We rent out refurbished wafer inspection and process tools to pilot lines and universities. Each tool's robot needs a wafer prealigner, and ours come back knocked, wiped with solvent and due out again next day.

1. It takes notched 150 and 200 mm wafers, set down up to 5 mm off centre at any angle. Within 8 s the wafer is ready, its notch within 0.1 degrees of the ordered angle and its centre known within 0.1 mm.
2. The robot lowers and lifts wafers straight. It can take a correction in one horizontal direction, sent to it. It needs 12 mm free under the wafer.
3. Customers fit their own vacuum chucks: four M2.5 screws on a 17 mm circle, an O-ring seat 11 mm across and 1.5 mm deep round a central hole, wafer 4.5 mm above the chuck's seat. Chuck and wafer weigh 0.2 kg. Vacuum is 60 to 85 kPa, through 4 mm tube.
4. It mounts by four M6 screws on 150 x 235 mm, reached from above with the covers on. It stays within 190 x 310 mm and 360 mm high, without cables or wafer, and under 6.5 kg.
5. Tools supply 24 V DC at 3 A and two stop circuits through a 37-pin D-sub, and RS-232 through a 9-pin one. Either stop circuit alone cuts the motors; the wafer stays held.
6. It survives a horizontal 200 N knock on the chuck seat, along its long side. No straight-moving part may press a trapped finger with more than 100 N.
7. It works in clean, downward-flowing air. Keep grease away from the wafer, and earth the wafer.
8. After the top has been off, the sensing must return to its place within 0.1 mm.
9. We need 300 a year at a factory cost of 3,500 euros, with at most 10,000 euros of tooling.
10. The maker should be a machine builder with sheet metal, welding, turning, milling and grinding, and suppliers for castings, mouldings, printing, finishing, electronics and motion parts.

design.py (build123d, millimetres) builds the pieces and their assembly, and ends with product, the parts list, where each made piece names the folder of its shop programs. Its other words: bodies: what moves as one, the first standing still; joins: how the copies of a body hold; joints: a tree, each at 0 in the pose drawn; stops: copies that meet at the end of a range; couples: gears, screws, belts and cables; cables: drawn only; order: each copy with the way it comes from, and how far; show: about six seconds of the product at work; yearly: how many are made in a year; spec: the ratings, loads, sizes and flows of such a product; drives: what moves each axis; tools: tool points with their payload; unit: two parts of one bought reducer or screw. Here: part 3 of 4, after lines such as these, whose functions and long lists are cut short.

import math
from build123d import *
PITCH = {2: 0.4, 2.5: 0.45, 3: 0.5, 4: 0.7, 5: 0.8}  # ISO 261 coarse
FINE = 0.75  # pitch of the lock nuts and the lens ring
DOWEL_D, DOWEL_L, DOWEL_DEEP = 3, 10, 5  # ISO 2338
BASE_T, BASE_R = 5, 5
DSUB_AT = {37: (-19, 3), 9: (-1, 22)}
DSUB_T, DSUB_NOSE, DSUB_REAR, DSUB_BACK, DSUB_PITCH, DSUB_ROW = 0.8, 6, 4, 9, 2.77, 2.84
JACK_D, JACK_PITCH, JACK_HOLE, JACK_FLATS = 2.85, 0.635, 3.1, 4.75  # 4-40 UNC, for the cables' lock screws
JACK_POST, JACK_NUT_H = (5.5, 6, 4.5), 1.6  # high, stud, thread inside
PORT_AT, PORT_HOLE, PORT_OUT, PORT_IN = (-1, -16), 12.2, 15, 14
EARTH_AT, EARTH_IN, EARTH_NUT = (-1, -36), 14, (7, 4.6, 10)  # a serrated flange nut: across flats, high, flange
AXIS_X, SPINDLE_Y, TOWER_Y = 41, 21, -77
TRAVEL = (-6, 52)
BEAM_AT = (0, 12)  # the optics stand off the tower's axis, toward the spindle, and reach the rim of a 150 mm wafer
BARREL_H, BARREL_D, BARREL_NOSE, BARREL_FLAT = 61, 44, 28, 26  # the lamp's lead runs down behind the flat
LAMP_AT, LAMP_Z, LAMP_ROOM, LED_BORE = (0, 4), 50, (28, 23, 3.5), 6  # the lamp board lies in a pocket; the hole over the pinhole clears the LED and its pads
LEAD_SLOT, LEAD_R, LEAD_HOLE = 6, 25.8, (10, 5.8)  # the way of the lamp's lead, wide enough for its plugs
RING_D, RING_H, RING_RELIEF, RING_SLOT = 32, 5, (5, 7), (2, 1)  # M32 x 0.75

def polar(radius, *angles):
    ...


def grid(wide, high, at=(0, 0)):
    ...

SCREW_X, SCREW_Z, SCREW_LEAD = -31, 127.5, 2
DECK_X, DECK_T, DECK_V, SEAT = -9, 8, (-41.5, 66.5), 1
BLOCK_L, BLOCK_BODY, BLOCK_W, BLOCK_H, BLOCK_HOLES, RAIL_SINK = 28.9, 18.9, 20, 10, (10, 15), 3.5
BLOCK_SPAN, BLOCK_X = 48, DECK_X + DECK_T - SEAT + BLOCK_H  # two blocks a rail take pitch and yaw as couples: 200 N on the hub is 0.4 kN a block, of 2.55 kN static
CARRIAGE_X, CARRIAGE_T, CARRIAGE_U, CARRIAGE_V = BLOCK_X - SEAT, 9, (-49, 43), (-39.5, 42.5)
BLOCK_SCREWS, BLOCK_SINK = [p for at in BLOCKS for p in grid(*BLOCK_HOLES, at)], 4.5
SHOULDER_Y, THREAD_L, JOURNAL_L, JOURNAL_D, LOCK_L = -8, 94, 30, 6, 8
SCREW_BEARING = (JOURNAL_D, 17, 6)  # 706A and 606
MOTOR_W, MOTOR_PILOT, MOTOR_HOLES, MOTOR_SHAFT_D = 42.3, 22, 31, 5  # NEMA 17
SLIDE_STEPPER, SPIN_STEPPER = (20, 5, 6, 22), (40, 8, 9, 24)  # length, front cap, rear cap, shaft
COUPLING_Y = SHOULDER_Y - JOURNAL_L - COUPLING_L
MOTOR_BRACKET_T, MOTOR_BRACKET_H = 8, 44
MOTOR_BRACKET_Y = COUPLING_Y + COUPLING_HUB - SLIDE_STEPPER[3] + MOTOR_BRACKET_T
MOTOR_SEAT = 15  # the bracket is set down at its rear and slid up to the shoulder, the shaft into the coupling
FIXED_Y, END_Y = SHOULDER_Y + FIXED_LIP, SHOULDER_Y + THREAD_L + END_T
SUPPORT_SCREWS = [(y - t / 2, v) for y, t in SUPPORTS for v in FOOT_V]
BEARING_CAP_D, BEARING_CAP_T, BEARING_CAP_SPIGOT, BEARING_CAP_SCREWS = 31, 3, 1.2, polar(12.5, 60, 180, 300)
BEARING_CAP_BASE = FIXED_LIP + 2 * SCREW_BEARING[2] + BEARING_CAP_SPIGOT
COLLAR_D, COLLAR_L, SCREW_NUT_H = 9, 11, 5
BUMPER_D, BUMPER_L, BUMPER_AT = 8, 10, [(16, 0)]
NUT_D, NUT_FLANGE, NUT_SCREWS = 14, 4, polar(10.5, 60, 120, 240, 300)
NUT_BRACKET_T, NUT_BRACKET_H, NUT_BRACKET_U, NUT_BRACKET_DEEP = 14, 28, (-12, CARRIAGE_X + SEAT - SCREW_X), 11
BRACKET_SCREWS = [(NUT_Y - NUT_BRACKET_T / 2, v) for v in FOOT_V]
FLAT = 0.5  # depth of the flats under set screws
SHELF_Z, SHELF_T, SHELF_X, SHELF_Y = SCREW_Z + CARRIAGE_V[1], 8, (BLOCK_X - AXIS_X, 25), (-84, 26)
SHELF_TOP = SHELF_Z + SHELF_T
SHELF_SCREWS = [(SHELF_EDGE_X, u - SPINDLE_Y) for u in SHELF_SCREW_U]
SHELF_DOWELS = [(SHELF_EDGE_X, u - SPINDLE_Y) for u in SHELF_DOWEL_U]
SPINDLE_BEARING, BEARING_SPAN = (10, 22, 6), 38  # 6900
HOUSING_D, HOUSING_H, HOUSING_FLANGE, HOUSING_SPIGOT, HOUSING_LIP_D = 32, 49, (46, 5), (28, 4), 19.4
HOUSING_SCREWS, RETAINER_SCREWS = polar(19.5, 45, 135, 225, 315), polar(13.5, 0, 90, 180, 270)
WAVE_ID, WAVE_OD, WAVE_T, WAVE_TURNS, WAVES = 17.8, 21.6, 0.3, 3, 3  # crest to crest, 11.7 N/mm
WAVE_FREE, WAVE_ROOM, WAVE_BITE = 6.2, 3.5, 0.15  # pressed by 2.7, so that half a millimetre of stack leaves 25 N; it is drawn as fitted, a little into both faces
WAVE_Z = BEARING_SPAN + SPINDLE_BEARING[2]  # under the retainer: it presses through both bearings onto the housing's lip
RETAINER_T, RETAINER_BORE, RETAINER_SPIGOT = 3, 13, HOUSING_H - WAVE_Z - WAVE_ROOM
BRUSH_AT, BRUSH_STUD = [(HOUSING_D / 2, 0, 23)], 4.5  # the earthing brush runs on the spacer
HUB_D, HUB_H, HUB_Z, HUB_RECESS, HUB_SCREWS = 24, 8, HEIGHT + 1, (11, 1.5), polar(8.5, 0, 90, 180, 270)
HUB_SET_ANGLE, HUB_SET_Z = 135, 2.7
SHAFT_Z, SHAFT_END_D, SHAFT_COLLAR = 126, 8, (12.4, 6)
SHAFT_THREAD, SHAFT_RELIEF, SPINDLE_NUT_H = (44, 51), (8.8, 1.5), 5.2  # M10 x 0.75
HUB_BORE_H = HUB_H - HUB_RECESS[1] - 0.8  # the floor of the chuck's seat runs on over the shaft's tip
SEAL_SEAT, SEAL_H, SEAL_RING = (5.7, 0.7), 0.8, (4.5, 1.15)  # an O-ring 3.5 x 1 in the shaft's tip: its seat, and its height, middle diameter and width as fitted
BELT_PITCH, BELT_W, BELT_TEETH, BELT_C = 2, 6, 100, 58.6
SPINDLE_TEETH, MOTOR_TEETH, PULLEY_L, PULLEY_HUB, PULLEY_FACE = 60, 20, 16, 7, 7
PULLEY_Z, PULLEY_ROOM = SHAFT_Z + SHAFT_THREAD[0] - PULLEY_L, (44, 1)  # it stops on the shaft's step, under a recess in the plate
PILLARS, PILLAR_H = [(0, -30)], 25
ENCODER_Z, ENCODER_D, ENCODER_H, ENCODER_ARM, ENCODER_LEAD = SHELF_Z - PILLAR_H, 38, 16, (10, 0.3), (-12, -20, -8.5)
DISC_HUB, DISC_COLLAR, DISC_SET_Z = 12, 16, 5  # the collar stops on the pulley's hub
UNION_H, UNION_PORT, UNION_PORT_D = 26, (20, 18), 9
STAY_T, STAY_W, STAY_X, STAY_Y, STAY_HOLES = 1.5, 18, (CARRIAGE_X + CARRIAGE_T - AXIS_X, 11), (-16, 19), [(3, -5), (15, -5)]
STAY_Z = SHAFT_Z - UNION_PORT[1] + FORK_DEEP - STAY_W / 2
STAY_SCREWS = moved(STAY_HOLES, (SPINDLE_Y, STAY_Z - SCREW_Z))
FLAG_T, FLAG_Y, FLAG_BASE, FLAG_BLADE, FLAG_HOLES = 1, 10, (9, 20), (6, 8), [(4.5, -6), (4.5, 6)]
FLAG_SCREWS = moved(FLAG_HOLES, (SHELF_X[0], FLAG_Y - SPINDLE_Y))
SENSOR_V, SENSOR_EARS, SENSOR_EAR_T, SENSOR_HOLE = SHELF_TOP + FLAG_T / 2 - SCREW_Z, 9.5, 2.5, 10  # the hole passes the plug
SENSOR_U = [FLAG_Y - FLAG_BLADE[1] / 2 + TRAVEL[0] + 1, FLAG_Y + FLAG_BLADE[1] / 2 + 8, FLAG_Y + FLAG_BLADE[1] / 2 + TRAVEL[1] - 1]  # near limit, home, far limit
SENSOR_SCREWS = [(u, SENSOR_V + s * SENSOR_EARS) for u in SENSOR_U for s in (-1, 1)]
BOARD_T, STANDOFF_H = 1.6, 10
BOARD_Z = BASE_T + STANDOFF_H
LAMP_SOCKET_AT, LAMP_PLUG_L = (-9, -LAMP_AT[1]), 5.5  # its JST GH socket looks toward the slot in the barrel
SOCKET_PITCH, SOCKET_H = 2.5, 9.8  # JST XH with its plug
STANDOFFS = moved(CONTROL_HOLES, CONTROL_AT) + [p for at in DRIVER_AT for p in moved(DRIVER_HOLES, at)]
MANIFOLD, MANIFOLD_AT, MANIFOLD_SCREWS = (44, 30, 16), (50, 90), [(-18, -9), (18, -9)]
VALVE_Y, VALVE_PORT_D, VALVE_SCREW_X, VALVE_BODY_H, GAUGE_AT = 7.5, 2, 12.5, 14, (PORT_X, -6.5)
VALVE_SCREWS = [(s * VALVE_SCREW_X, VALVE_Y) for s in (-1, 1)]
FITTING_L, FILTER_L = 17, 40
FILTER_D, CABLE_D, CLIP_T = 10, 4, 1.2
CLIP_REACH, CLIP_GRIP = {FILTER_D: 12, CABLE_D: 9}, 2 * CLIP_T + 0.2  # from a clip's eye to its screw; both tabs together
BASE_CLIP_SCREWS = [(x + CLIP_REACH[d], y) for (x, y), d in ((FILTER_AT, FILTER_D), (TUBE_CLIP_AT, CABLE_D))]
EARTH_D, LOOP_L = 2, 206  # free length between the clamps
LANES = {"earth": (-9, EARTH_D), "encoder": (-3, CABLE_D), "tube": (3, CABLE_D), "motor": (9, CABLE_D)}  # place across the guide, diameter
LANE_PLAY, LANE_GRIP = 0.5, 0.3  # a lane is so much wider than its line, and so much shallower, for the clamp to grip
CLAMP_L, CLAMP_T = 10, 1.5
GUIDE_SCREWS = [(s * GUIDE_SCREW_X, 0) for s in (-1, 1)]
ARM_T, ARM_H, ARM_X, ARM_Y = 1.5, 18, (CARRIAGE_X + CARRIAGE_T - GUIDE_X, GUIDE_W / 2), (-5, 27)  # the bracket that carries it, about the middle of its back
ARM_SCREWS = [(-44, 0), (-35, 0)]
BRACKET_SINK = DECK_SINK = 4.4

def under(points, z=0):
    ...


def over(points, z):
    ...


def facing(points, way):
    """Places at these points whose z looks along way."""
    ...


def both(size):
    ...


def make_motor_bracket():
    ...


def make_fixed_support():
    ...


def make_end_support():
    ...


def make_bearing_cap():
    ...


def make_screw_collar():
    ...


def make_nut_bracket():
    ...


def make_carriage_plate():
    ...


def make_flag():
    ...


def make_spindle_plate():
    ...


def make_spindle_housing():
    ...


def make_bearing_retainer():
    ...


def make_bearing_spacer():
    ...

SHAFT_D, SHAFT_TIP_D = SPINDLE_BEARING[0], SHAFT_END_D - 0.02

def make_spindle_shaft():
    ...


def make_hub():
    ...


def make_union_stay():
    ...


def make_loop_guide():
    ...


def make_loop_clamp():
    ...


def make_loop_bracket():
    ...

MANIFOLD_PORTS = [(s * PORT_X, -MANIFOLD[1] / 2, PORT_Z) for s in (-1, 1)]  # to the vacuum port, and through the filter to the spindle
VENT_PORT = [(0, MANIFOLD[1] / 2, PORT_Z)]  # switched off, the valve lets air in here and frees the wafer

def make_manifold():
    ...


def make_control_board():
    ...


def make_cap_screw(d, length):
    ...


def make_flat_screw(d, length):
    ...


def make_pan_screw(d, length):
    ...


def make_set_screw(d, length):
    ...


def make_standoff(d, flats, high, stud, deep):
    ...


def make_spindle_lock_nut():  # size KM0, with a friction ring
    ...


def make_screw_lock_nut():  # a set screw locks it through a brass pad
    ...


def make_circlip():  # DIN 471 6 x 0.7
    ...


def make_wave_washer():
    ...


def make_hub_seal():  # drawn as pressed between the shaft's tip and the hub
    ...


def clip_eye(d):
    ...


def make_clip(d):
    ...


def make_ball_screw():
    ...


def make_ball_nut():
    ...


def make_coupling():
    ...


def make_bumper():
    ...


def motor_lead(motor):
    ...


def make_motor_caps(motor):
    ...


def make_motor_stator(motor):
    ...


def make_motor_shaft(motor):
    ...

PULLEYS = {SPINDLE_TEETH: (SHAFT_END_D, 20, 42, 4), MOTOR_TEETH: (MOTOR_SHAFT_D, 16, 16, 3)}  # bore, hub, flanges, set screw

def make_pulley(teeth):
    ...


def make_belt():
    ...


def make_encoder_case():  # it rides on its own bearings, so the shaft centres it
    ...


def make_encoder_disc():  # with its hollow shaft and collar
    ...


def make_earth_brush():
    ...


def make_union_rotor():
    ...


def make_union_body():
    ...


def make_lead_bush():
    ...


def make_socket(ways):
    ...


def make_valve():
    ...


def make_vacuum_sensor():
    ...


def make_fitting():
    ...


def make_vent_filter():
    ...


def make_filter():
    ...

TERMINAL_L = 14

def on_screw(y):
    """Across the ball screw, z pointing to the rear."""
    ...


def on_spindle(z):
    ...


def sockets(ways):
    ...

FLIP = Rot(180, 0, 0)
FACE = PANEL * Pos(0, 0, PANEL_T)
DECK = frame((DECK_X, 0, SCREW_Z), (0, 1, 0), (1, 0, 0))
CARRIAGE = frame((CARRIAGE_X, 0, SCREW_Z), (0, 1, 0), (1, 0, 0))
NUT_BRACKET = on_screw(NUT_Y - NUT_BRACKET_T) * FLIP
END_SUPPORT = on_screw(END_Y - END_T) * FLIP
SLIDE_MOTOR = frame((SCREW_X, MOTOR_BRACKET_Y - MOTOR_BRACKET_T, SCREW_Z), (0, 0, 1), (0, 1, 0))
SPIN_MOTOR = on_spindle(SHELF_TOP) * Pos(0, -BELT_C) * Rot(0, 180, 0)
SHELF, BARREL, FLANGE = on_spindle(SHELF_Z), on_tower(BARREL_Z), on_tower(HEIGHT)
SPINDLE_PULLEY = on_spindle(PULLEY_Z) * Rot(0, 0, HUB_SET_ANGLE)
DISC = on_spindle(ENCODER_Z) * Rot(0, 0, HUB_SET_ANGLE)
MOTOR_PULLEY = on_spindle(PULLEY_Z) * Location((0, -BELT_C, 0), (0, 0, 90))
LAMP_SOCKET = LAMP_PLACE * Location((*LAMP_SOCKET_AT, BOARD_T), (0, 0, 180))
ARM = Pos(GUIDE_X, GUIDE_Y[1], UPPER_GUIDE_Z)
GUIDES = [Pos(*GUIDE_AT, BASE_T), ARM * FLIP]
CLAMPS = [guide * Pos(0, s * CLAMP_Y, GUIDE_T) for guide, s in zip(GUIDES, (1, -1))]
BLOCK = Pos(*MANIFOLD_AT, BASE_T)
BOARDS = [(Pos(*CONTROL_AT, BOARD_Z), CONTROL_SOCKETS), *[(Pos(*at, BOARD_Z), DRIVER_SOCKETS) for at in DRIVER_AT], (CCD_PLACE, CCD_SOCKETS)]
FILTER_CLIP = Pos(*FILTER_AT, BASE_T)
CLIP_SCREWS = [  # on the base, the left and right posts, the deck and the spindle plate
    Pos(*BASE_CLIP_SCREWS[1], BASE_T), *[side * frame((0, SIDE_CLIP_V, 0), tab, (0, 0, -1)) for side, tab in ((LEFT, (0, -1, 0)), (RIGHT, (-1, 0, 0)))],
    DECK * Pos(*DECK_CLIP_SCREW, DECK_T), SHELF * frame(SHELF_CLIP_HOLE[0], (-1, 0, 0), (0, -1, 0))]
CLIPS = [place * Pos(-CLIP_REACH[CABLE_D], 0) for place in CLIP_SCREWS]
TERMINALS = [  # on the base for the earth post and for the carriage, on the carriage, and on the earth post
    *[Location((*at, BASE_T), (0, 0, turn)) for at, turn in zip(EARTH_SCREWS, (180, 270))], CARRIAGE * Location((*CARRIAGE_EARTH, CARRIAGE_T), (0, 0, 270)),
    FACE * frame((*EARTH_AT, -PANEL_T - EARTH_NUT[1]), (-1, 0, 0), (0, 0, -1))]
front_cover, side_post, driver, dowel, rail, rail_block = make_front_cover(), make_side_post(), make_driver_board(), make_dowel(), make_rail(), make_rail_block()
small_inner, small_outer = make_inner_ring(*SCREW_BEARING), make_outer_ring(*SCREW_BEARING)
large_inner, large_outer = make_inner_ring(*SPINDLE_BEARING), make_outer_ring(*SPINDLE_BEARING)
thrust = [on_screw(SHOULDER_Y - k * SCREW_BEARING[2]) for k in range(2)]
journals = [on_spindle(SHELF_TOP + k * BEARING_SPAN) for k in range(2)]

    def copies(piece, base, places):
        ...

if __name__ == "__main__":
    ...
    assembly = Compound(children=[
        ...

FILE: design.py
        *copies(make_lead_bush(), DECK, over([(u, SENSOR_V) for u in SENSOR_U], 0)),  # Lead bush
        *copies(make_pan_screw(3, 8), DECK, over(SENSOR_SCREWS, DECK_T + SENSOR_EAR_T)),  # Slide sensor screw
        on_screw(MOTOR_BRACKET_Y) * make_motor_bracket(),  # Motor bracket-1
        on_screw(FIXED_Y) * make_fixed_support(),  # Fixed support-1
        END_SUPPORT * make_end_support(),  # End support-1
        *copies(make_cap_screw(4, 14), DECK, over(SUPPORT_SCREWS, DECK_T)),  # Support screw
        *copies(make_bumper(), Pos(), [side * under(BUMPER_AT)[0] for side in (on_screw(FIXED_Y), END_SUPPORT)]),  # Bumper
        *[place * small_inner for place in thrust],  # Thrust bearing inner
        *[place * small_outer for place in thrust],  # Thrust bearing outer
        END_SUPPORT * small_inner,  # End bearing inner-1
        END_SUPPORT * small_outer,  # End bearing outer-1
        END_SUPPORT * Pos(0, 0, SCREW_BEARING[2] + 0.05) * make_circlip(),  # Circlip-1
        on_screw(FIXED_Y - BEARING_CAP_BASE) * make_bearing_cap(),  # Bearing cap-1
        *copies(make_cap_screw(3, 8), on_screw(FIXED_Y - BEARING_CAP_BASE), over(BEARING_CAP_SCREWS, BEARING_CAP_T)),  # Bearing cap screw
        on_screw(SHOULDER_Y) * FLIP * make_ball_screw(),  # Ball screw-1
        on_screw(SHOULDER_Y - 2 * SCREW_BEARING[2]) * make_screw_collar(),  # Screw collar-1
        on_screw(SHOULDER_Y - 2 * SCREW_BEARING[2] - COLLAR_L) * make_screw_lock_nut(),  # Screw lock nut-1
        on_screw(COUPLING_Y) * FLIP * make_coupling(),  # Coupling-1
        NUT_BRACKET * make_nut_bracket(),  # Nut bracket-1
        NUT_BRACKET * Pos(0, 0, NUT_BRACKET_T) * make_ball_nut(),  # Ball nut-1
        *copies(make_cap_screw(3, 10), NUT_BRACKET, over(NUT_SCREWS, NUT_BRACKET_T + NUT_FLANGE)),  # Ball nut screw
        SLIDE_MOTOR * make_motor_caps(SLIDE_STEPPER),  # Slide motor caps-1
        SLIDE_MOTOR * make_motor_stator(SLIDE_STEPPER),  # Slide motor stator-1
        SLIDE_MOTOR * make_motor_shaft(SLIDE_STEPPER),  # Slide motor shaft-1
        SPIN_MOTOR * make_motor_caps(SPIN_STEPPER),  # Motor caps-1
        SPIN_MOTOR * make_motor_stator(SPIN_STEPPER),  # Motor stator-1
        SPIN_MOTOR * make_motor_shaft(SPIN_STEPPER),  # Motor shaft-1
        *copies(make_cap_screw(3, 12), Pos(), [place * p for place, t in ((SLIDE_MOTOR, MOTOR_BRACKET_T), (SPIN_MOTOR, SHELF_T)) for p in over(grid(MOTOR_HOLES, MOTOR_HOLES), t)]),  # Motor screw

        CARRIAGE * make_carriage_plate(),  # Carriage plate-1
        *copies(make_cap_screw(3, 6), CARRIAGE, over(BLOCK_SCREWS, CARRIAGE_T - BLOCK_SINK)),  # Block screw
        *copies(make_cap_screw(4, 12), CARRIAGE, over(BRACKET_SCREWS, CARRIAGE_T - BRACKET_SINK)),  # Nut bracket screw
        SHELF * make_spindle_plate(),  # Spindle plate-1
        *copies(dowel, SHELF, over(SHELF_DOWELS, -DOWEL_DEEP)),  # Carriage dowel
        *copies(make_cap_screw(4, 16), SHELF, over(SHELF_SCREWS, SHELF_T)),  # Spindle plate screw
        Pos(BLOCK_X, FLAG_Y, SHELF_TOP) * make_flag(),  # Flag-1
        *copies(make_pan_screw(3, 6), SHELF, over(FLAG_SCREWS, SHELF_T + FLAG_T)),  # Flag screw
        on_spindle(SHELF_TOP) * make_spindle_housing(),  # Spindle housing-1
        *copies(make_cap_screw(3, 12), on_spindle(SHELF_TOP), over(HOUSING_SCREWS, HOUSING_FLANGE[1])),  # Housing screw
        *[place * large_inner for place in journals],  # Spindle bearing inner
        *[place * large_outer for place in journals],  # Spindle bearing outer
        on_spindle(SHELF_TOP + SPINDLE_BEARING[2]) * make_bearing_spacer(),  # Bearing spacer-1
        on_spindle(SHELF_TOP) * FLIP * make_spindle_lock_nut(),  # Spindle lock nut-1
        on_spindle(SHELF_TOP + WAVE_Z - WAVE_BITE) * make_wave_washer(),  # Wave washer-1
        *copies(make_earth_brush(), on_spindle(SHELF_TOP), facing(BRUSH_AT, (1, 0, 0))),  # Earth brush
        on_spindle(SHELF_TOP + HOUSING_H) * make_bearing_retainer(),  # Bearing retainer-1
        *copies(make_cap_screw(2.5, 8), on_spindle(SHELF_TOP + HOUSING_H), over(RETAINER_SCREWS, RETAINER_T)),  # Retainer screw
        on_spindle(SHAFT_Z) * Rot(0, 0, HUB_SET_ANGLE) * make_spindle_shaft(),  # Spindle shaft-1
        on_spindle(HUB_Z + HUB_BORE_H - SEAL_H) * make_hub_seal(),  # Hub seal-1
        on_spindle(HUB_Z) * make_hub(),  # Hub-1
        on_spindle(HUB_Z + HUB_SET_Z) * Rot(0, 0, HUB_SET_ANGLE) * Location((SHAFT_END_D / 2 - FLAT + 8, 0, 0), (0, 90, 0)) * make_set_screw(3, 8),  # Hub set screw-1

        SPINDLE_PULLEY * make_pulley(SPINDLE_TEETH),  # Spindle pulley-1
        SPINDLE_PULLEY * Location((SHAFT_END_D / 2 - FLAT + 6, 0, PULLEY_HUB / 2), (0, 90, 0)) * make_set_screw(4, 6),  # Spindle pulley set screw-1
        MOTOR_PULLEY * make_pulley(MOTOR_TEETH),  # Motor pulley-1
        MOTOR_PULLEY * Location((MOTOR_SHAFT_D / 2 - FLAT + 5, 0, PULLEY_HUB / 2), (0, 90, 0)) * make_set_screw(3, 5),  # Motor pulley set screw-1
        on_spindle(PULLEY_Z + PULLEY_HUB + 1 + PULLEY_FACE / 2) * Rot(0, 0, -90) * make_belt(),  # Belt-1
        *copies(make_standoff(3, 5.5, PILLAR_H, 6, 7), SHELF, under(PILLARS)),  # Pillar
        *copies(make_pan_screw(3, 6), on_spindle(ENCODER_Z), under(PILLARS, -ENCODER_ARM[1])),  # Pillar screw
        on_spindle(ENCODER_Z) * make_encoder_case(),  # Encoder-1
        DISC * make_encoder_disc(),  # Encoder disc-1
        DISC * Location((SHAFT_END_D / 2 - FLAT + 4, 0, DISC_SET_Z), (0, 90, 0)) * make_set_screw(3, 4),  # Disc set screw-1
        on_spindle(SHAFT_Z) * make_union_rotor(),  # Union rotor-1
        on_spindle(SHAFT_Z) * make_union_body(),  # Union body-1
        on_spindle(STAY_Z) * make_union_stay(),  # Union stay-1
        *copies(make_pan_screw(3, 6), CARRIAGE, over(STAY_SCREWS, CARRIAGE_T + STAY_T)),  # Stay screw

        *copies(make_loop_guide(), Pos(), GUIDES),  # Loop guide
        *copies(make_loop_clamp(), Pos(), CLAMPS),  # Loop clamp
        *copies(make_pan_screw(3, 6), Pos(), [place * p for place in CLAMPS for p in over(GUIDE_SCREWS, CLAMP_T)]),  # Loop clamp screw
        *copies(make_flat_screw(3, 12), GUIDES[0], under(GUIDE_SCREWS, -BASE_T)),  # Lower guide screw
        *copies(make_pan_screw(3, 6), ARM, over(GUIDE_SCREWS, ARM_T)),  # Upper guide screw
        ARM * make_loop_bracket(),  # Loop bracket-1
        *copies(make_pan_screw(3, 6), CARRIAGE, over(ARM_SCREWS, CARRIAGE_T + ARM_T)),  # Loop bracket screw

        *copies(make_standoff(3, 5.5, STANDOFF_H, 4.5, 6), Pos(), over(STANDOFFS, BASE_T)),  # Standoff
        BOARDS[0][0] * make_control_board(),  # Control board-1
        *[place * driver for place, _ in BOARDS[1:3]],  # Driver board
        *copies(make_pan_screw(3, 6), Pos(), over(STANDOFFS, BOARD_Z + BOARD_T)),  # Board screw
        *copies(make_socket(2), Pos(), sockets(2)),  # Socket 2
        *copies(make_socket(3), Pos(), sockets(3)),  # Socket 3
        *copies(make_socket(4), Pos(), sockets(4)),  # Socket 4
        *copies(make_socket(7), Pos(), sockets(7)),  # Socket 7
        *copies(make_socket(8), Pos(), sockets(8)),  # Socket 8
        *copies(make_socket(9), Pos(), sockets(9)),  # Socket 9
        *copies(make_socket(10), Pos(), sockets(10)),  # Socket 10
        BLOCK * make_manifold(),  # Manifold-1
        *copies(make_cap_screw(3, 20), BLOCK, over(MANIFOLD_SCREWS, MANIFOLD[2])),  # Manifold screw
        BLOCK * Pos(0, VALVE_Y, MANIFOLD[2]) * make_valve(),  # Valve-1
        *copies(make_cap_screw(3, 20), BLOCK, over(VALVE_SCREWS, MANIFOLD[2] + VALVE_BODY_H)),  # Valve screw
        BLOCK * Pos(*GAUGE_AT, MANIFOLD[2]) * make_vacuum_sensor(),  # Vacuum sensor-1
        *copies(make_fitting(), BLOCK, facing(MANIFOLD_PORTS, (0, -1, 0))),  # Fitting
        *copies(make_vent_filter(), BLOCK, facing(VENT_PORT, (0, 1, 0))),  # Vent filter
        FILTER_CLIP * Location((0, 0, clip_eye(FILTER_D)), (90, 0, 0)) * make_filter(),  # Filter-1
        FILTER_CLIP * make_clip(FILTER_D),  # Filter clip-1
        Pos(*BASE_CLIP_SCREWS[0], BASE_T + CLIP_GRIP) * make_pan_screw(3, 6),  # Filter clip screw-1
        *copies(make_clip(CABLE_D), Pos(), CLIPS),  # Clip
        *copies(make_pan_screw(3, 6), Pos(), [place * Pos(0, 0, CLIP_GRIP) for place in CLIP_SCREWS]),  # Clip screw
    ])


# ================================================================ product
ALU, SHEET, STEEL = "aluminium 6061-T6", "aluminium 5052-H32", "stainless steel 303"
UP, DOWN, RIGHTWARD, LEFTWARD, FORWARD, BACKWARD = (0, 0, 1), (0, 0, -1), (1, 0, 0), (-1, 0, 0), (0, 1, 0), (0, -1, 0)


def made(name, material=ALU, finish="aluminium", **more):
    return {name: {"folder": name.lower().replace(" ", "_"), "material": material, "finish": finish, **more}}


def unit(name, material, finish, grams, *threads, **more):
    return {"bought": name, "material": material, "finish": finish, "grams": grams, **({"threads": list(threads)} if threads else {}), **more}


def thread(male, d, start, end, pitch=None):
    return {"male": male, "d": d, "pitch": pitch or PITCH[d], "from": start, "to": end}


def tapped_in(points, d, z0, z1):
    return [thread(False, d, (*p, z0), (*p, z1)) for p in points]


def standoff(name, d, high, stud, deep, grams, pitch=None):
    return unit(name, "brass", "nickel", grams, thread(True, d, (0, 0, 0), (0, 0, -stud), pitch), thread(False, d, (0, 0, high), (0, 0, high - deep), pitch))


def stepper(name, motor, rating, caps, stator, shaft):
    bought = f"hybrid stepper motor NEMA 17, {motor[0]} long, with keyed socket, {rating}"
    return {f"{name} caps": unit(bought, "die-cast aluminium", "aluminium", caps, *tapped_in(grid(MOTOR_HOLES, MOTOR_HOLES), 3, 0, -4.5)),
            f"{name} stator": unit(bought, "laminated steel", "black paint", stator), f"{name} shaft": unit(bought, STEEL, "ground steel", shaft)}


def pulley(teeth, grams):
    bore, hub, _, screw = PULLEYS[teeth]
    return unit(f"timing pulley GT2, {teeth} teeth, 6 mm belt, bore {bore}", "aluminium 6061", "aluminium", grams, thread(False, screw, (bore / 2, 0, PULLEY_HUB / 2), (hub / 2, 0, PULLEY_HUB / 2)))


def some(name, last, first=1):
    return [f"{name}-{k}" for k in range(first, last + 1)]


def put(names, way=None, travel=20, **more):
    names = [names] if isinstance(names, str) else names
    return {"put": [n if n[0] == "@" or n.rpartition("-")[2].isdigit() else n + "-1" for n in names], **({"from": way, "travel": travel} if way else {}), **more}


def group(name, *steps):
    return {"group": name, "steps": list(steps)}


def socket_names(board):
    """The copies of the sockets on one of BOARDS."""
    every = [(k, ways) for k, (_, table) in enumerate(BOARDS) for ways, *_ in table.values()]
    return [f"Socket {ways}-{[w for _, w in every[:i + 1]].count(ways)}" for i, (k, ways) in enumerate(every) if k == board]


def spot(place, *at):
    return (place * Pos(*at)).position


def plug(board, name):
    """Where a lead leaves its plug."""
    _, x, y, _ = BOARDS[board][1][name]
    return spot(BOARDS[board][0], x, y, BOARD_T + SOCKET_H)


def point(body, at, way):
    return [body, [round(v, 2) for v in at], [round(v, 3) for v in way]]


def run(body, d, *corners, room=math.inf):
    """Points and directions along straight runs, with a bend at each corner of four diameters' radius, or the radius that there is room for."""
    corners = [Vector(c) for c in corners]
    ways = [(b - a).normalized() for a, b in zip(corners, corners[1:])]
    points = [(corners[0], ways[0])]
    for corner, before, after in zip(corners[1:], ways, ways[1:]):
        back = min(4 * d, room) * math.tan(math.radians(before.get_angle(after)) / 2)
        points += [(corner - before * back, before), (corner + after * back, after)]
    points.append((corners[-1], ways[-1]))
    return [point(body, p, way) for k, (p, way) in enumerate(points) if k == 0 or (p - points[k - 1][0]).length > 0.5]


def at_z(point, z):
    return Vector(point.X, point.Y, z)


def lead(d, finish, *corners, room=math.inf):
    return {"d": d, "finish": finish, "through": run("frame", d, *corners, room=room)}


def arch(d, finish, start, end, z):
    return lead(d, finish, start, at_z(start, z), at_z(end, z), end, room=(at_z(end, z) - at_z(start, z)).length / 2)


def from_panel(d, finish, start, end):
    return lead(d, finish, start, (start.X, start.Y + 20, start.Z), at_z(end, start.Z), end)


def from_sensor(u, end):
    start = spot(DECK, u, SENSOR_V, DECK_T)
    turn = Vector(SCREW_X - 23, start.Y, start.Z)
    return lead(2.5, "grey plastic", start, turn, at_z(turn, 75), at_z(end, 45), end)


def lamp_lead(finish, side):
    """From the plug on the lamp board out through the slot, round the barrel, down behind its flat and through the flange to the sensor board."""
    end = plug(3, "J2") + (side * SOCKET_PITCH / 2, 0, 0)
    start, turn = [spot(LAMP_SOCKET, out, 0.65 * side, 2) for out in (LAMP_PLUG_L, LEAD_R + LAMP_SOCKET_AT[0] - 0.7 * side)]
    around = [spot(BARREL, *polar(LEAD_R - 0.7 * side, angle)[0], LAMP_Z - drop + side / 2) for angle, drop in ((210, 0), (240, 4))]
    way = spot(BARREL, 0.8 * side, -BARREL_FLAT - 1.5, BARREL_NOSE + 12 + side)
    return lead(1.2, finish, start, turn, *around, way, at_z(way, 220 - side), at_z(end, 220 - side), end)


def lane(name, guide, y):
    """The middle of a line in the lower or the upper guide, so far ahead of the middle of its clamp."""
    x, d = LANES[name]
    return spot(CLAMPS[guide], x, 0, LANE_GRIP - d / 2) + (0, y, 0)


def looped(name, finish, moving, fixed):
    """A line from the carriage to the frame: its points up to the upper clamp, half a turn between the guides, and its points from the lower clamp on."""
    lower, upper = [lane(name, guide, -CLAMP_L / 2) for guide in (0, 1)]
    radius = (upper.Z - lower.Z) / 2
    centre = Vector(upper.X, (upper.Y + lower.Y + math.pi * radius - LOOP_L) / 2, lower.Z + radius)
    turn = [point("carriage", upper, BACKWARD), point("carriage", at_z(centre, upper.Z), BACKWARD), point("frame", centre - (0, radius, 0), DOWN),
            point("frame", at_z(centre, lower.Z), FORWARD), point("frame", lower, FORWARD)]
    return {"d": LANES[name][1], "finish": finish, "through": [*moving, *turn, *fixed]}


def side_step(body, way, start, end):
    """From one straight line to another beside it, in two equal bends."""
    chord = (end - start).normalized()
    return [point(body, start, way), point(body, (start + end) / 2, chord * 2 * chord.dot(Vector(way)) - way), point(body, end, way)]


PAIR, BEND = ("red plastic", "black plastic"), 4 * CABLE_D
tube_eye, left_eye, right_eye, deck_eye, shelf_eye = [spot(place, 0, 0, clip_eye(CABLE_D)) for place in CLIPS]
filter_eye = spot(FILTER_CLIP, 0, 0, clip_eye(FILTER_D))
enters, leaves = [{name: lane(name, guide, CLAMP_L / 2) for name in LANES} for guide in (1, 0)]  # ahead of the upper and the lower clamp
spin_lead, slide_lead = spot(SPIN_MOTOR, *motor_lead(SPIN_STEPPER)), spot(SLIDE_MOTOR, *motor_lead(SLIDE_STEPPER))
encoder_lead, union_port = spot(on_spindle(ENCODER_Z), *ENCODER_LEAD), spot(on_spindle(SHAFT_Z), 0, -UNION_PORT[0], -UNION_PORT[1])
source_side, spindle_side = [spot(BLOCK, x, y - FITTING_L, z) for x, y, z in MANIFOLD_PORTS]
port = spot(FACE, *PORT_AT, -PORT_IN)
base_tag, loop_tag, carriage_tag, post_tag = [spot(place, TERMINAL_L, 0, 1.75) for place in TERMINALS]
NOTCH = 360 + 50

product = {
    "name": "MECS wafer prealigner",
    "yearly": 300,
    "pieces": {
        **made("Base plate"), **made("Top plate"), **made("Rear post"), **made("Front post"), **made("Side post"), **made("Bezel"),
        **made("Right rear cover", SHEET), **made("Left rear cover", SHEET), **made("Front cover", SHEET), **made("Connector panel", SHEET), **made("Data plate", SHEET),
        **made("Tower flange"), **made("Tower"), **made("Tower cap"),
        **made("Lens barrel", finish="black anodised", threads=[thread(False, RING_D, (*BEAM_AT, 0), (*BEAM_AT, RING_RELIEF[0]), FINE)]),
        **made("Lens ring", finish="black anodised", threads=[thread(True, RING_D, (0, 0, 0), (0, 0, RING_H), FINE)]),
        **made("Slide deck"), **made("Motor bracket"), **made("Fixed support"), **made("End support"), **made("Bearing cap"), **made("Nut bracket"), **made("Carriage plate"),
        **made("Screw collar", STEEL, "stainless steel"), **made("Flag", "stainless steel 304", "stainless steel"),
        **made("Spindle plate"), **made("Spindle housing"), **made("Bearing retainer"), **made("Union stay", SHEET),
        **made("Loop guide"), **made("Loop clamp", SHEET), **made("Loop bracket", SHEET),
        **made("Bearing spacer", STEEL, "stainless steel"), **made("Hub", STEEL, "stainless steel"), **made("Manifold"),
        **made("Spindle shaft", "stainless steel 304", "stainless steel", threads=[thread(True, SHAFT_D, (0, 0, SHAFT_THREAD[0]), (0, 0, SHAFT_THREAD[1]), FINE)]),
        **made("Control board", "FR4", "green plastic"), **made("Driver board", "FR4", "green plastic"), **made("Sensor board", "FR4", "green plastic"), **made("Lamp board", "FR4", "green plastic"),
        **{name: {"bought": size, "finish": "stainless steel"} for size, names in {
            "ISO10642 M2x10": ["Cap screw"], "ISO10642 M2.5x6": ["Bezel screw"], "ISO10642 M3x6": ["Bezel middle screw"], "ISO10642 M3x12": ["Top screw", "Barrel screw", "Lower guide screw"], "ISO10642 M4x12": ["Post screw"],
            "ISO7045 M2.5x6": ["Sensor board screw", "Lamp board screw"], "ISO7045 M3x8": ["Slide sensor screw"], "ISO7045 M4x5": ["Earth screw"],
            "ISO7045 M3x6": ["Cover screw", "Panel screw", "Flag screw", "Pillar screw", "Stay screw", "Board screw", "Clip screw", "Filter clip screw",
                             "Loop clamp screw", "Upper guide screw", "Loop bracket screw"],
            "ISO4762 M2.5x8": ["Retainer screw"], "ISO4762 M3x6": ["Block screw"], "ISO4762 M3x8": ["Rail screw", "Bearing cap screw"], "ISO4762 M3x10": ["Ball nut screw"],
            "ISO4762 M3x12": ["Flange screw", "Tower screw", "Motor screw", "Housing screw"], "ISO4762 M3x20": ["Manifold screw", "Valve screw"],
            "ISO4762 M4x12": ["Nut bracket screw"], "ISO4762 M4x14": ["Deck screw", "Support screw"], "ISO4762 M4x16": ["Spindle plate screw"],
            "ISO4026 M3x4": ["Disc set screw"], "ISO4026 M3x8": ["Hub set screw"], "ISO4026 M3x5": ["Motor pulley set screw"], "ISO4026 M4x6": ["Spindle pulley set screw"],
            "ISO2338 3x10": ["Flange dowel", "Tower dowel", "Cap dowel", "Deck dowel", "Carriage dowel", "Foot dowel", "Top dowel"],
            "BEARING 6900": ["Spindle bearing inner", "Spindle bearing outer"]}.items() for name in names},
        "Thrust bearing inner": unit("angular contact ball bearing 706A, 6 x 17 x 6", "bearing steel", "ground steel", 2),
        "Thrust bearing outer": unit("angular contact ball bearing 706A, 6 x 17 x 6", "bearing steel", "ground steel", 4),
        "End bearing inner": unit("ball bearing 606 ZZ, 6 x 17 x 6", "bearing steel", "ground steel", 2),
        "End bearing outer": unit("ball bearing 606 ZZ, 6 x 17 x 6", "bearing steel", "ground steel", 4),
        "Circlip": unit("shaft circlip DIN 471 6 x 0.7, groove 5.7 x 0.8", "spring steel", "blackened spring steel", 0.14, flexible=True),
        "Wave washer": unit(f"crest-to-crest wave spring for a 22 mm bore, {WAVE_OD} x {WAVE_ID} x {WAVE_T}, {WAVE_TURNS} turns, {WAVE_FREE} free, 11.7 N/mm, 32 N at {WAVE_ROOM}",
                            "spring steel", "bright steel", 0.85, flexible=True),
        "Hub seal": unit("O-ring 3.5 x 1, FKM", "rubber", "black rubber", 0.02, flexible=True),
        "Earth nut": unit("serrated flange nut M4, class 8, zinc plated", "steel, class 8", "zinc steel", 1.46, *tapped_in([(0, 0)], 4, 0, EARTH_NUT[1])),
        "Spindle lock nut": unit("self-locking bearing nut M10x0.75, 18 x 5.2", "steel", "bright steel", 5, thread(False, SHAFT_D, (0, 0, 0), (0, 0, SPINDLE_NUT_H), FINE)),
        "Screw lock nut": unit("support lock nut M6x0.75, 12 across flats, 5 long, with its set screw", "steel", "blackened steel", 4, thread(False, JOURNAL_D, (0, 0, 0), (0, 0, SCREW_NUT_H), FINE)),
        "Rail": unit("profile rail and carriage miniature 9, standard, 140 long, 1.86 kN", "bearing steel", "ground steel", 53),
        "Rail block": unit("profile rail and carriage miniature 9, standard, 140 long, 1.86 kN", "bearing steel", "ground steel", 16, *tapped_in(grid(*BLOCK_HOLES), 3, BLOCK_H, BLOCK_H - 3)),
        "Ball screw": unit("ball screw and nut 8 x 2, thread 94 long, 1.3 kN", "bearing steel", "bright steel", 45,
                           thread(True, 8, (0, 0, 0), (0, 0, THREAD_L), SCREW_LEAD), thread(True, JOURNAL_D, (0, 0, -JOURNAL_L), (0, 0, LOCK_L - JOURNAL_L), FINE)),
        "Ball nut": unit("ball screw and nut 8 x 2, thread 94 long, 1.3 kN", "bearing steel", "grey steel", 19, thread(False, 8, (0, 0, -12), (0, 0, NUT_FLANGE), SCREW_LEAD)),
        "Coupling": unit("slit coupling with clamp hubs, 16 x 20, bores 5 and 4, 0.5 N m", "aluminium 7075", "aluminium", 9),
        "Bumper": unit("urethane bumper 8 x 10 with M3 stud", "polyurethane", "#c8862a plastic", 1, thread(True, 3, (0, 0, 0), (0, 0, -6))),
        **stepper("Slide motor", SLIDE_STEPPER, "1 A, 0.14 N m", 34, 92, 4), **stepper("Motor", SPIN_STEPPER, "1 A, 0.42 N m", 53, 223, 4),
        "Spindle pulley": pulley(SPINDLE_TEETH, 31.5), "Motor pulley": pulley(MOTOR_TEETH, 6),
        "Belt": unit("timing belt round-tooth 2 mm, 6 wide, endless, 200 long, 100 teeth", "rubber", "black rubber", 1.5, flexible=True),
        "Encoder": unit("hollow-shaft optical encoder with its own bearings and spring arm, 10000 counts, bore 8, 5 V", "aluminium", "black paint", 45),
        "Encoder disc": unit("hollow-shaft optical encoder with its own bearings and spring arm, 10000 counts, bore 8, 5 V", STEEL, "stainless steel", 18,
                             thread(False, 3, (SHAFT_END_D / 2, 0, DISC_SET_Z), (DISC_COLLAR / 2, 0, DISC_SET_Z))),
        "Earth brush": unit("shaft earthing brush, carbon fibres in an M4 holder", "brass", "nickel", 1.2, thread(True, 4, (0, 0, 0), (0, 0, -BRUSH_STUD))),
        "Union rotor": unit("rotary union for vacuum, M5 with gasket, 4 mm tube, 500 rpm", STEEL, "stainless steel", 4, thread(True, 5, (0, 0, 0), (0, 0, 4))),
        "Union body": unit("rotary union for vacuum, M5 with gasket, 4 mm tube, 500 rpm", "aluminium", "nickel", 16),
        "Slide sensor": unit("slotted photo sensor, 5 mm gap, 5 V, with lead", "PBT", "black plastic", 3),
        "Lead bush": unit("slit rubber sleeve grommet for a 10 mm hole, 2.5 mm lead", "rubber", "black rubber", 0.9),
        "Lens": unit("aspheric collimating lens 30 mm, f 40 mm, glass", "glass", "clear", 10),
        "Pinhole": unit("precision pinhole 0.3 mm in blackened foil 9.5 x 0.1", "stainless steel 304", "blackened steel", 0.06),
        "Window": unit("optical window 35 x 1, red filter glass against room light", "glass", "clear", 2.4),
        "Line sensor": unit("linear CCD TCD1304DG, 3648 cells, 29 mm, 5 V", "ceramic", "dark grey plastic", 3),
        "LED": unit("leaded lamp, light-emitting diode 3 mm, red, diffused, 200 mcd, 20 mA", "epoxy", "red plastic", 0.12),
        **{f"Socket {n}": unit(f"JST XH header with keyed crimp plug, {n} ways, 3 A", "PA66", "white plastic", 0.2 * n) for n in (2, 3, 4, 7, 8, 9, 10)},
        "Lamp socket": unit("JST GH side-entry header with latching crimp plug, 2 ways, 1 A", "PA9T", "white plastic", 0.15),
        "Standoff": standoff("male-female hexagon standoff M3 x 10 + 4.5, 5.5 across flats, brass", 3, STANDOFF_H, 4.5, 6, 2),
        "Pillar": standoff("brass pillar M3, 25 long with a 6 mm stud", 3, PILLAR_H, 6, 7, 5.4),
        "Jack post": standoff("D-sub jack post 4-40 UNC, 5.5 + 6", JACK_D, *JACK_POST, 0.9, JACK_PITCH),
        "Jack nut": unit("small-pattern hexagon nut 4-40 UNC", "brass", "nickel", 0.2, thread(False, JACK_D, (0, 0, 0), (0, 0, JACK_NUT_H), JACK_PITCH)),
        "Valve": unit("solenoid valve 3/2 for vacuum, 15 mm, manifold mounted with its gasket, 24 V DC 2 W", "PBT", "light grey plastic", 38),
        "Vacuum sensor": unit("vacuum sensor, 0 to -100 kPa, M5 with gasket, 24 V", "brass", "nickel", 9, thread(True, 5, (0, 0, 0), (0, 0, -4))),
        "Fitting": unit("push-in pneumatic fitting M5 with gasket, 4 mm tube, straight, 10 bar", "brass", "nickel", 5, thread(True, 5, (0, 0, 0), (0, 0, -4))),
        "Filter": unit("in-line vacuum filter, 4 mm push-in, 5 micron", "PC", "white plastic", 4),
        "Vent filter": unit("sintered breather filter M5 with gasket, 5 micron", "stainless steel 316", "stainless steel", 3, thread(True, 5, (0, 0, 0), (0, 0, -4))),
        "Filter clip": unit("nylon P-clip 10 mm, 8 wide, M3, black", "pa6", "black plastic", 0.65, flexible=True),
        "Clip": unit("nylon P-clip 4 mm, 8 wide, M3, black", "pa6", "black plastic", 0.4, flexible=True),
        **{f"{name} plug {part}": unit(f"D-sub panel plug, {ways} pins, 5 A", material, finish, grams[ways > 9])
           for name, ways in (("Host", 37), ("Serial", 9))
           for part, material, finish, grams in (("shell", "steel", "nickel", (3, 7)), ("insert", "PBT", "black plastic", (1.6, 5.6)), ("pins", "brass", "gold", (0.7, 2.8)))},
        "Vacuum port": unit("push-in bulkhead union M12x1, 4 mm tube", "brass", "nickel", 18, thread(True, 12, (0, 0, 0), (0, 0, -PORT_IN), 1)),
        "Vacuum port collar": unit("push-in bulkhead union M12x1, 4 mm tube", "POM", "#f0641e plastic", 0.3),
        "Vacuum port nut": unit("panel nut M12x1, 14 across flats", "brass", "nickel", 2, thread(False, 12, (0, 0, 0), (0, 0, 4), 1)),
        "Earth post": unit("binding post for earth, M4 stud, 16 A", "brass", "nickel", 5, thread(True, 4, (0, 0, 0), (0, 0, -EARTH_IN))),
        "Earth post collar": unit("binding post for earth, M4 stud, 16 A", "pa6", "black plastic", 0.6),
        "Earth post knob": unit("binding post for earth, M4 stud, 16 A", "pa6", "black plastic", 1.2),
        "Ring terminal": unit("bare ring terminal M4, 1.5 mm2", "copper", "tin", 0.7),
        "Blind grommet": unit("blind rubber grommet for a 16 mm hole, 1.5 mm panel", "rubber", "black rubber", 2),
        "Warning label": unit("self-adhesive safety label 93 x 38", "PET", "white plastic", 1),
    },
    "bodies": {
        "frame": ["Base plate-1"],
        "carriage": ["Carriage plate-1", *some("Rail block", 4), *some("Block screw", 16), "Nut bracket-1", *some("Nut bracket screw", 2), "Ball nut-1", *some("Ball nut screw", 4),
                     "Spindle plate-1", *some("Carriage dowel", 2), *some("Spindle plate screw", 2), "Flag-1", *some("Flag screw", 2), "Spindle housing-1", *some("Housing screw", 4),
                     *some("Spindle bearing outer", 2), "Wave washer-1", "Earth brush-1", "Bearing retainer-1", *some("Retainer screw", 4), "Motor caps-1", "Motor stator-1", *some("Motor screw", 8, 5), "Belt-1",
                     "Pillar-1", "Pillar screw-1", "Encoder-1", "Union body-1", "Union stay-1", *some("Stay screw", 2), "Ring terminal-3", "Earth screw-3", "Clip-5", "Clip screw-5",
                     "Loop bracket-1", *some("Loop bracket screw", 2), "Loop guide-2", *some("Upper guide screw", 2), "Loop clamp-2", *some("Loop clamp screw", 4, 3)],
        "spindle": ["Spindle shaft-1", *some("Spindle bearing inner", 2), "Bearing spacer-1", "Spindle lock nut-1", "Hub seal-1", "Hub-1", "Hub set screw-1", "Spindle pulley-1", "Spindle pulley set screw-1",
                    "Encoder disc-1", "Disc set screw-1", "Union rotor-1"],
        "spindle rotor": ["Motor shaft-1", "Motor pulley-1", "Motor pulley set screw-1"],
        "ball screw": ["Ball screw-1", *some("Thrust bearing inner", 2), "End bearing inner-1", "Circlip-1", "Screw collar-1", "Screw lock nut-1", "Coupling-1", "Slide motor shaft-1"],
    },
    "joins": [
        *[[pin, host, "press"] for host, pins in {
            "Tower flange-1": some("Flange dowel", 2), "Tower-1": ["Tower dowel-1", "Cap dowel-1"], "Slide deck-1": some("Deck dowel", 4), "Carriage plate-1": some("Carriage dowel", 2),
            "Rear post-1": ["Foot dowel-1", "Top dowel-1"], "Front post-1": ["Foot dowel-2", "Top dowel-2"], "Side post-1": ["Foot dowel-3"], "Side post-2": ["Foot dowel-4"]}.items() for pin in pins],
        ["Coupling-1", "Ball screw-1", "clamp"], ["Coupling-1", "Slide motor shaft-1", "clamp"], ["Filter clip-1", "Filter-1", "clamp"], ["Circlip-1", "Ball screw-1", "snap"],
        *[[grommet, "Connector panel-1", "snap"] for grommet in some("Blind grommet", 2)], *[[bush, "Slide deck-1", "press"] for bush in some("Lead bush", 3)],
        ["Window-1", "Tower flange-1", "glue"], ["Pinhole-1", "Lens barrel-1", "glue"], ["Warning label-1", "Front cover-1", "glue"], ["Data plate-1", "Front cover-1", "glue"],
        # the plugs and the vacuum port come in one piece, and the port's collar slides in its body
        *[[f"{name} plug {a}-1", f"{name} plug {b}-1", how] for name in ("Host", "Serial") for a, b, how in (("pins", "insert", "press"), ("insert", "shell", "crimp"))],
        ["Vacuum port collar-1", "Vacuum port-1", "press"],
        ["Line sensor-1", "Sensor board-1", "solder"], ["LED-1", "Lamp board-1", "solder"], ["Lamp socket-1", "Lamp board-1", "solder"],
        *[[socket, host, "solder"] for k, host in enumerate(["Control board-1", "Driver board-1", "Driver board-2", "Sensor board-1"]) for socket in socket_names(k)],
    ],
    "joints": [
        {"name": "slide", "type": "slide", "on": "frame", "moves": "carriage", "at": [CARRIAGE_X, 0, SCREW_Z], "axis": FORWARD, "range": TRAVEL},
        {"name": "spindle", "type": "hinge", "on": "carriage", "moves": "spindle", "at": [AXIS_X, SPINDLE_Y, HUB_Z], "axis": UP},
        {"name": "spindle rotor", "type": "hinge", "on": "carriage", "moves": "spindle rotor", "at": [AXIS_X, SPINDLE_Y - BELT_C, SHELF_TOP], "axis": UP},
        {"name": "ball screw", "type": "hinge", "on": "frame", "moves": "ball screw", "at": [SCREW_X, SHOULDER_Y, SCREW_Z], "axis": FORWARD},
    ],
    "stops": [{"joint": "slide", "at": at, "between": ["Nut bracket-1", bumper]} for at, bumper in zip(TRAVEL, some("Bumper", 2))],  # the limit sensors trip 1 mm before them
    "couples": [
        {"follows": "ball screw", "drive": "slide", "ratio": -360 / SCREW_LEAD, "between": ["Ball screw-1", "Ball nut-1"], "unit": True},
        {"follows": "spindle rotor", "drive": "spindle", "ratio": SPINDLE_TEETH / MOTOR_TEETH, "between": ["Motor pulley-1", "Spindle pulley-1"], "belt": "Belt-1"},
    ],
    "drives": [
        # At the driver's 0.27 A the slide motor gives 0.026 N m: it stalls at 73 N, where the carriage needs under 10, and its back-EMF at 50 mm/s is 16 V.
        {"joint": "slide", "by": ["Slide motor caps-1", "Slide motor shaft-1"], "rated": 40, "peak": 70, "speed": 50, "brake": False},
        {"joint": "spindle", "by": ["Motor caps-1", "Motor shaft-1"], "rated": 0.3, "peak": 0.5, "speed": 360, "brake": False},
    ],
    "tools": [{"on": "Hub-1", "at": [AXIS_X, SPINDLE_Y, HUB_Z + HUB_H], "payload_kg": 0.2}],  # a chuck and a 200 mm wafer
    # Supply: the host gives 24 V, 3 A at the 37-pin plug, to J1 of the control board, through its 1.25 A fuse and a diode against reversed poles.
    #   +24V, 0.7 A: the three rails below.
    #   +24F, 0.12 A, through a 250 mA fuse: valve (J8), vacuum sensor (J9), the stop loops and their relay coils.
    #   +5V, 1 A, from a converter: controller, RS-232 (J3), encoder (J6), line sensor and, through its board, the lamp (J7), slide sensors (J10 to J12).
    #   VM, 0.5 A, through 5 ohms against the inrush and relays K1 and K2 in series, to both driver boards (J4, J5), which make their own 5 V.
    #   A suppressor behind the relays takes what the slide motor generates when the hub is pushed by hand.
    #   Each relay holds only while its own stop loop in the host (J2) is closed, so a stop cuts both motors twice and leaves the vacuum on.
    #   Driver board 1 runs the slide motor and driver board 2 the spindle motor. A strap in the control board's socket fixes a phase's peak, at 0.27 A for the slide
    #   and 0.72 A for the spindle; plugs and leads bear 3 A. There is no brake and no fan.
    #   The slide's socket (J4) has nine ways and the spindle's (J5) seven, and their leads are too short to cross at the drivers, so neither motor gets the other's current.
    #   The four lines of the loop are made for continuous flexing at 7.5 diameters: fine-stranded cables and a polyurethane tube.
    # Earth: a lead runs from the earth post to the base, and another from there to the carriage; a brush takes it on to the spindle and the wafer.
    #   The pieces inside have a conductive chromate film. Those outside are anodised, and left bare where they are screwed together.
    #   One plated mounting hole of the control board ties 0 V to the base.
    "cables": [
        from_panel(3.5, "red plastic", spot(FACE, DSUB_AT[37][0], DSUB_AT[37][1] - 12, -DSUB_BACK), plug(0, "J1")),  # supply
        from_panel(5, "grey plastic", spot(FACE, DSUB_AT[37][0], DSUB_AT[37][1] + 10, -DSUB_BACK), plug(0, "J2")),  # stop loops and signals
        from_panel(3, "grey plastic", spot(FACE, *DSUB_AT[9], -DSUB_BACK), plug(0, "J3")),  # RS-232
        lead(EARTH_D, "green plastic", post_tag, post_tag - (8.5, 0, 0), (post_tag.X - 8.5, base_tag.Y, base_tag.Z), base_tag),  # earth
        looped("earth", "green plastic",  # earth of the carriage
               run("carriage", EARTH_D, carriage_tag, at_z(carriage_tag, enters["earth"].Z), (enters["earth"].X, carriage_tag.Y, enters["earth"].Z), enters["earth"]),
               side_step("frame", FORWARD, leaves["earth"], loop_tag)),
        arch(3, "grey plastic", plug(0, "J4"), plug(1, "J1"), 45), arch(3, "grey plastic", plug(0, "J5"), plug(2, "J1"), 45),  # power, step and direction
        lead(CABLE_D, "black plastic", slide_lead, slide_lead - (18, 0, 0), (left_eye.X, -60, 100), left_eye - (0, 25, 0), left_eye + (0, 80, 0), at_z(plug(1, "J2"), left_eye.Z), plug(1, "J2")),  # slide motor
        looped("motor", "black plastic",  # spindle motor
               [point("carriage", spin_lead, BACKWARD), *side_step("carriage", DOWN, spin_lead - (0, 13, 13), shelf_eye + (0, 0, 5)),
                *run("carriage", CABLE_D, shelf_eye - (0, 0, 5), at_z(shelf_eye, enters["motor"].Z + 2 * BEND), enters["motor"] + (0, BEND, 2 * BEND), enters["motor"] + (0, BEND, 0), enters["motor"])],
               run("frame", CABLE_D, leaves["motor"], leaves["motor"] + (0, BEND, 0), right_eye - (0, 0, 10), at_z(right_eye, 76), at_z(plug(2, "J2"), 76), plug(2, "J2"))),
        looped("encoder", "grey plastic", side_step("carriage", BACKWARD, encoder_lead, enters["encoder"]),  # encoder
               run("frame", CABLE_D, leaves["encoder"], leaves["encoder"] + (0, BEND, 0), at_z(leaves["encoder"], 46) + (0, BEND, 0), at_z(plug(0, "J6"), 46), plug(0, "J6"))),
        *[from_sensor(u, plug(0, name)) for u, name in zip(SENSOR_U, ("J10", "J11", "J12"))],
        lead(CABLE_D, "grey plastic", plug(3, "J1"), at_z(plug(3, "J1"), 212), deck_eye + (0, 0, 18), deck_eye - (0, 0, 30), at_z(plug(0, "J7"), 50), plug(0, "J7")),  # line sensor
        *[lamp_lead(finish, side) for finish, side in zip(PAIR, (-1, 1))],
        *[arch(1.5, finish, spot(BLOCK, 0, VALVE_Y - side, MANIFOLD[2] + 38), plug(0, "J8") + (0, side, 0), 68 - side) for finish, side in zip(PAIR, both(SOCKET_PITCH))],  # valve
        arch(2.5, "grey plastic", spot(BLOCK, *GAUGE_AT, MANIFOLD[2] + 22), plug(0, "J9"), 56),  # vacuum sensor
        # Air flows from the chuck through union, filter, sensor and valve to the vacuum port.
        looped("tube", "blue plastic", side_step("carriage", BACKWARD, union_port, enters["tube"]),  # tube from the union to the filter
               side_step("frame", FORWARD, leaves["tube"], filter_eye - (0, FILTER_L / 2, 0))),
        {"d": 4, "finish": "blue plastic", "through": [["frame", list(filter_eye + (0, FILTER_L / 2, 0)), FORWARD], ["frame", list(spindle_side), FORWARD]]},  # from the filter to the manifold
        {"d": 4, "finish": "blue plastic", "through": [  # from the port to the manifold
            *run("frame", CABLE_D, port, port + (0, 18, 0), (tube_eye.X, port.Y + 18, tube_eye.Z), tube_eye + (0, 5, 0)), *side_step("frame", FORWARD, tube_eye + (0, 95, 0), source_side)]},
    ],
    "order": [  # set screws, the lens ring and the screws of the carriage go in with a medium threadlocker
        put("Base plate"),
        put(some("Standoff", 12), UP),
        group("control", put("Control board"), put(socket_names(0), UP)), put("@control", UP),
        group("slide driver", put("Driver board-1"), put(socket_names(1), UP)), put("@slide driver", UP),
        group("spindle driver", put("Driver board-2"), put(socket_names(2), UP)), put("@spindle driver", UP),
        put(some("Board screw", 12), UP),
        group("vacuum", put("Manifold"), put("Fitting-1", BACKWARD), put("Fitting-2", BACKWARD), put("Vent filter", FORWARD), put("Vacuum sensor", UP), put("Valve", UP), put(some("Valve screw", 2), UP, 30)),
        put("@vacuum", UP), put(some("Manifold screw", 2), UP, 30),
        put(["Filter clip-1", "Clip-1"], UP), put("Filter", BACKWARD, 30), put(["Filter clip screw-1", "Clip screw-1"], UP),
        put(some("Ring terminal", 2), UP), put(some("Earth screw", 2), UP),
        group("slide motor", put("Motor bracket"), put(["Slide motor caps-1", "Slide motor stator-1", "Slide motor shaft-1"], BACKWARD, 30), put(some("Motor screw", 4), FORWARD)),
        group("rear post", put("Rear post"), put("Foot dowel-1", DOWN), put("Top dowel-1", UP)),
        group("front post", put("Front post"), put("Foot dowel-2", DOWN), put("Top dowel-2", UP)),
        group("carriage plate", put("Carriage plate"), put(some("Carriage dowel", 2), UP)),

        group("slide",
              put("Slide deck"), put(some("Deck dowel", 2), BACKWARD), put(some("Deck dowel", 4, 3), FORWARD),
              put(some("Rail", 2), RIGHTWARD), put(some("Rail screw", 14), RIGHTWARD), put(some("Rail block", 4, 3), BACKWARD, 110), put(some("Rail block", 2), BACKWARD, 60),
              put(some("Lead bush", 3), LEFTWARD), put(some("Slide sensor", 3), RIGHTWARD), put(some("Slide sensor screw", 6), RIGHTWARD),
              put("Fixed support", LEFTWARD), put(some("Support screw", 4, 3), RIGHTWARD), put("Bumper-1", FORWARD, 8),
              put(["Thrust bearing inner-1", "Thrust bearing outer-1"], BACKWARD), put(["Thrust bearing inner-2", "Thrust bearing outer-2"], BACKWARD),
              put("Bearing cap", BACKWARD), put(some("Bearing cap screw", 3), BACKWARD),
              put("@carriage plate", RIGHTWARD), put(some("Block screw", 16), RIGHTWARD),  # the upper blocks first, with the groove's upper flank resting on them
              put("Nut bracket", LEFTWARD, 40), put(some("Nut bracket screw", 2), RIGHTWARD),
              put(["Ball screw-1", "Ball nut-1"], path=[[0, 70, 0], [-40, 0, 0]]), put("Screw collar", BACKWARD, 30), put("Screw lock nut", BACKWARD), put("Coupling", BACKWARD),
              put(some("Ball nut screw", 4), FORWARD),  # the screw, held in its thrust bearings, has centred the nut
              put("End support", path=[[-2, 0, 0], [0, 15, 0], [-30, 0, 0]]), put(some("Support screw", 6, 5), RIGHTWARD), put("Bumper-2", BACKWARD, 8),
              put(["End bearing inner-1", "End bearing outer-1"], FORWARD), put("Circlip", FORWARD),
              put("@slide motor", path=[[0, MOTOR_BRACKET_T + 0.5 - MOTOR_SEAT, 0], [-50, 0, 0]]), put(some("Support screw", 2), RIGHTWARD),
              put("Union stay", RIGHTWARD), put(some("Stay screw", 2), RIGHTWARD), put("Ring terminal-3", RIGHTWARD), put("Earth screw-3", RIGHTWARD),
              put("Clip-4", RIGHTWARD), put("Clip screw-4", RIGHTWARD),
              put("@rear post", BACKWARD), put(some("Deck screw", 2), BACKWARD), put("@front post", FORWARD), put(some("Deck screw", 4, 3), FORWARD)),
        put("@slide", UP, 60), put(some("Post screw", 4), DOWN),
        group("shaft", put("Spindle shaft"), put(["Spindle bearing inner-2", "Spindle bearing outer-2"], DOWN, 100), put("Bearing spacer", DOWN, 95),
              put(["Spindle bearing inner-1", "Spindle bearing outer-1"], DOWN, 60), put("Spindle lock nut", DOWN, 55)),
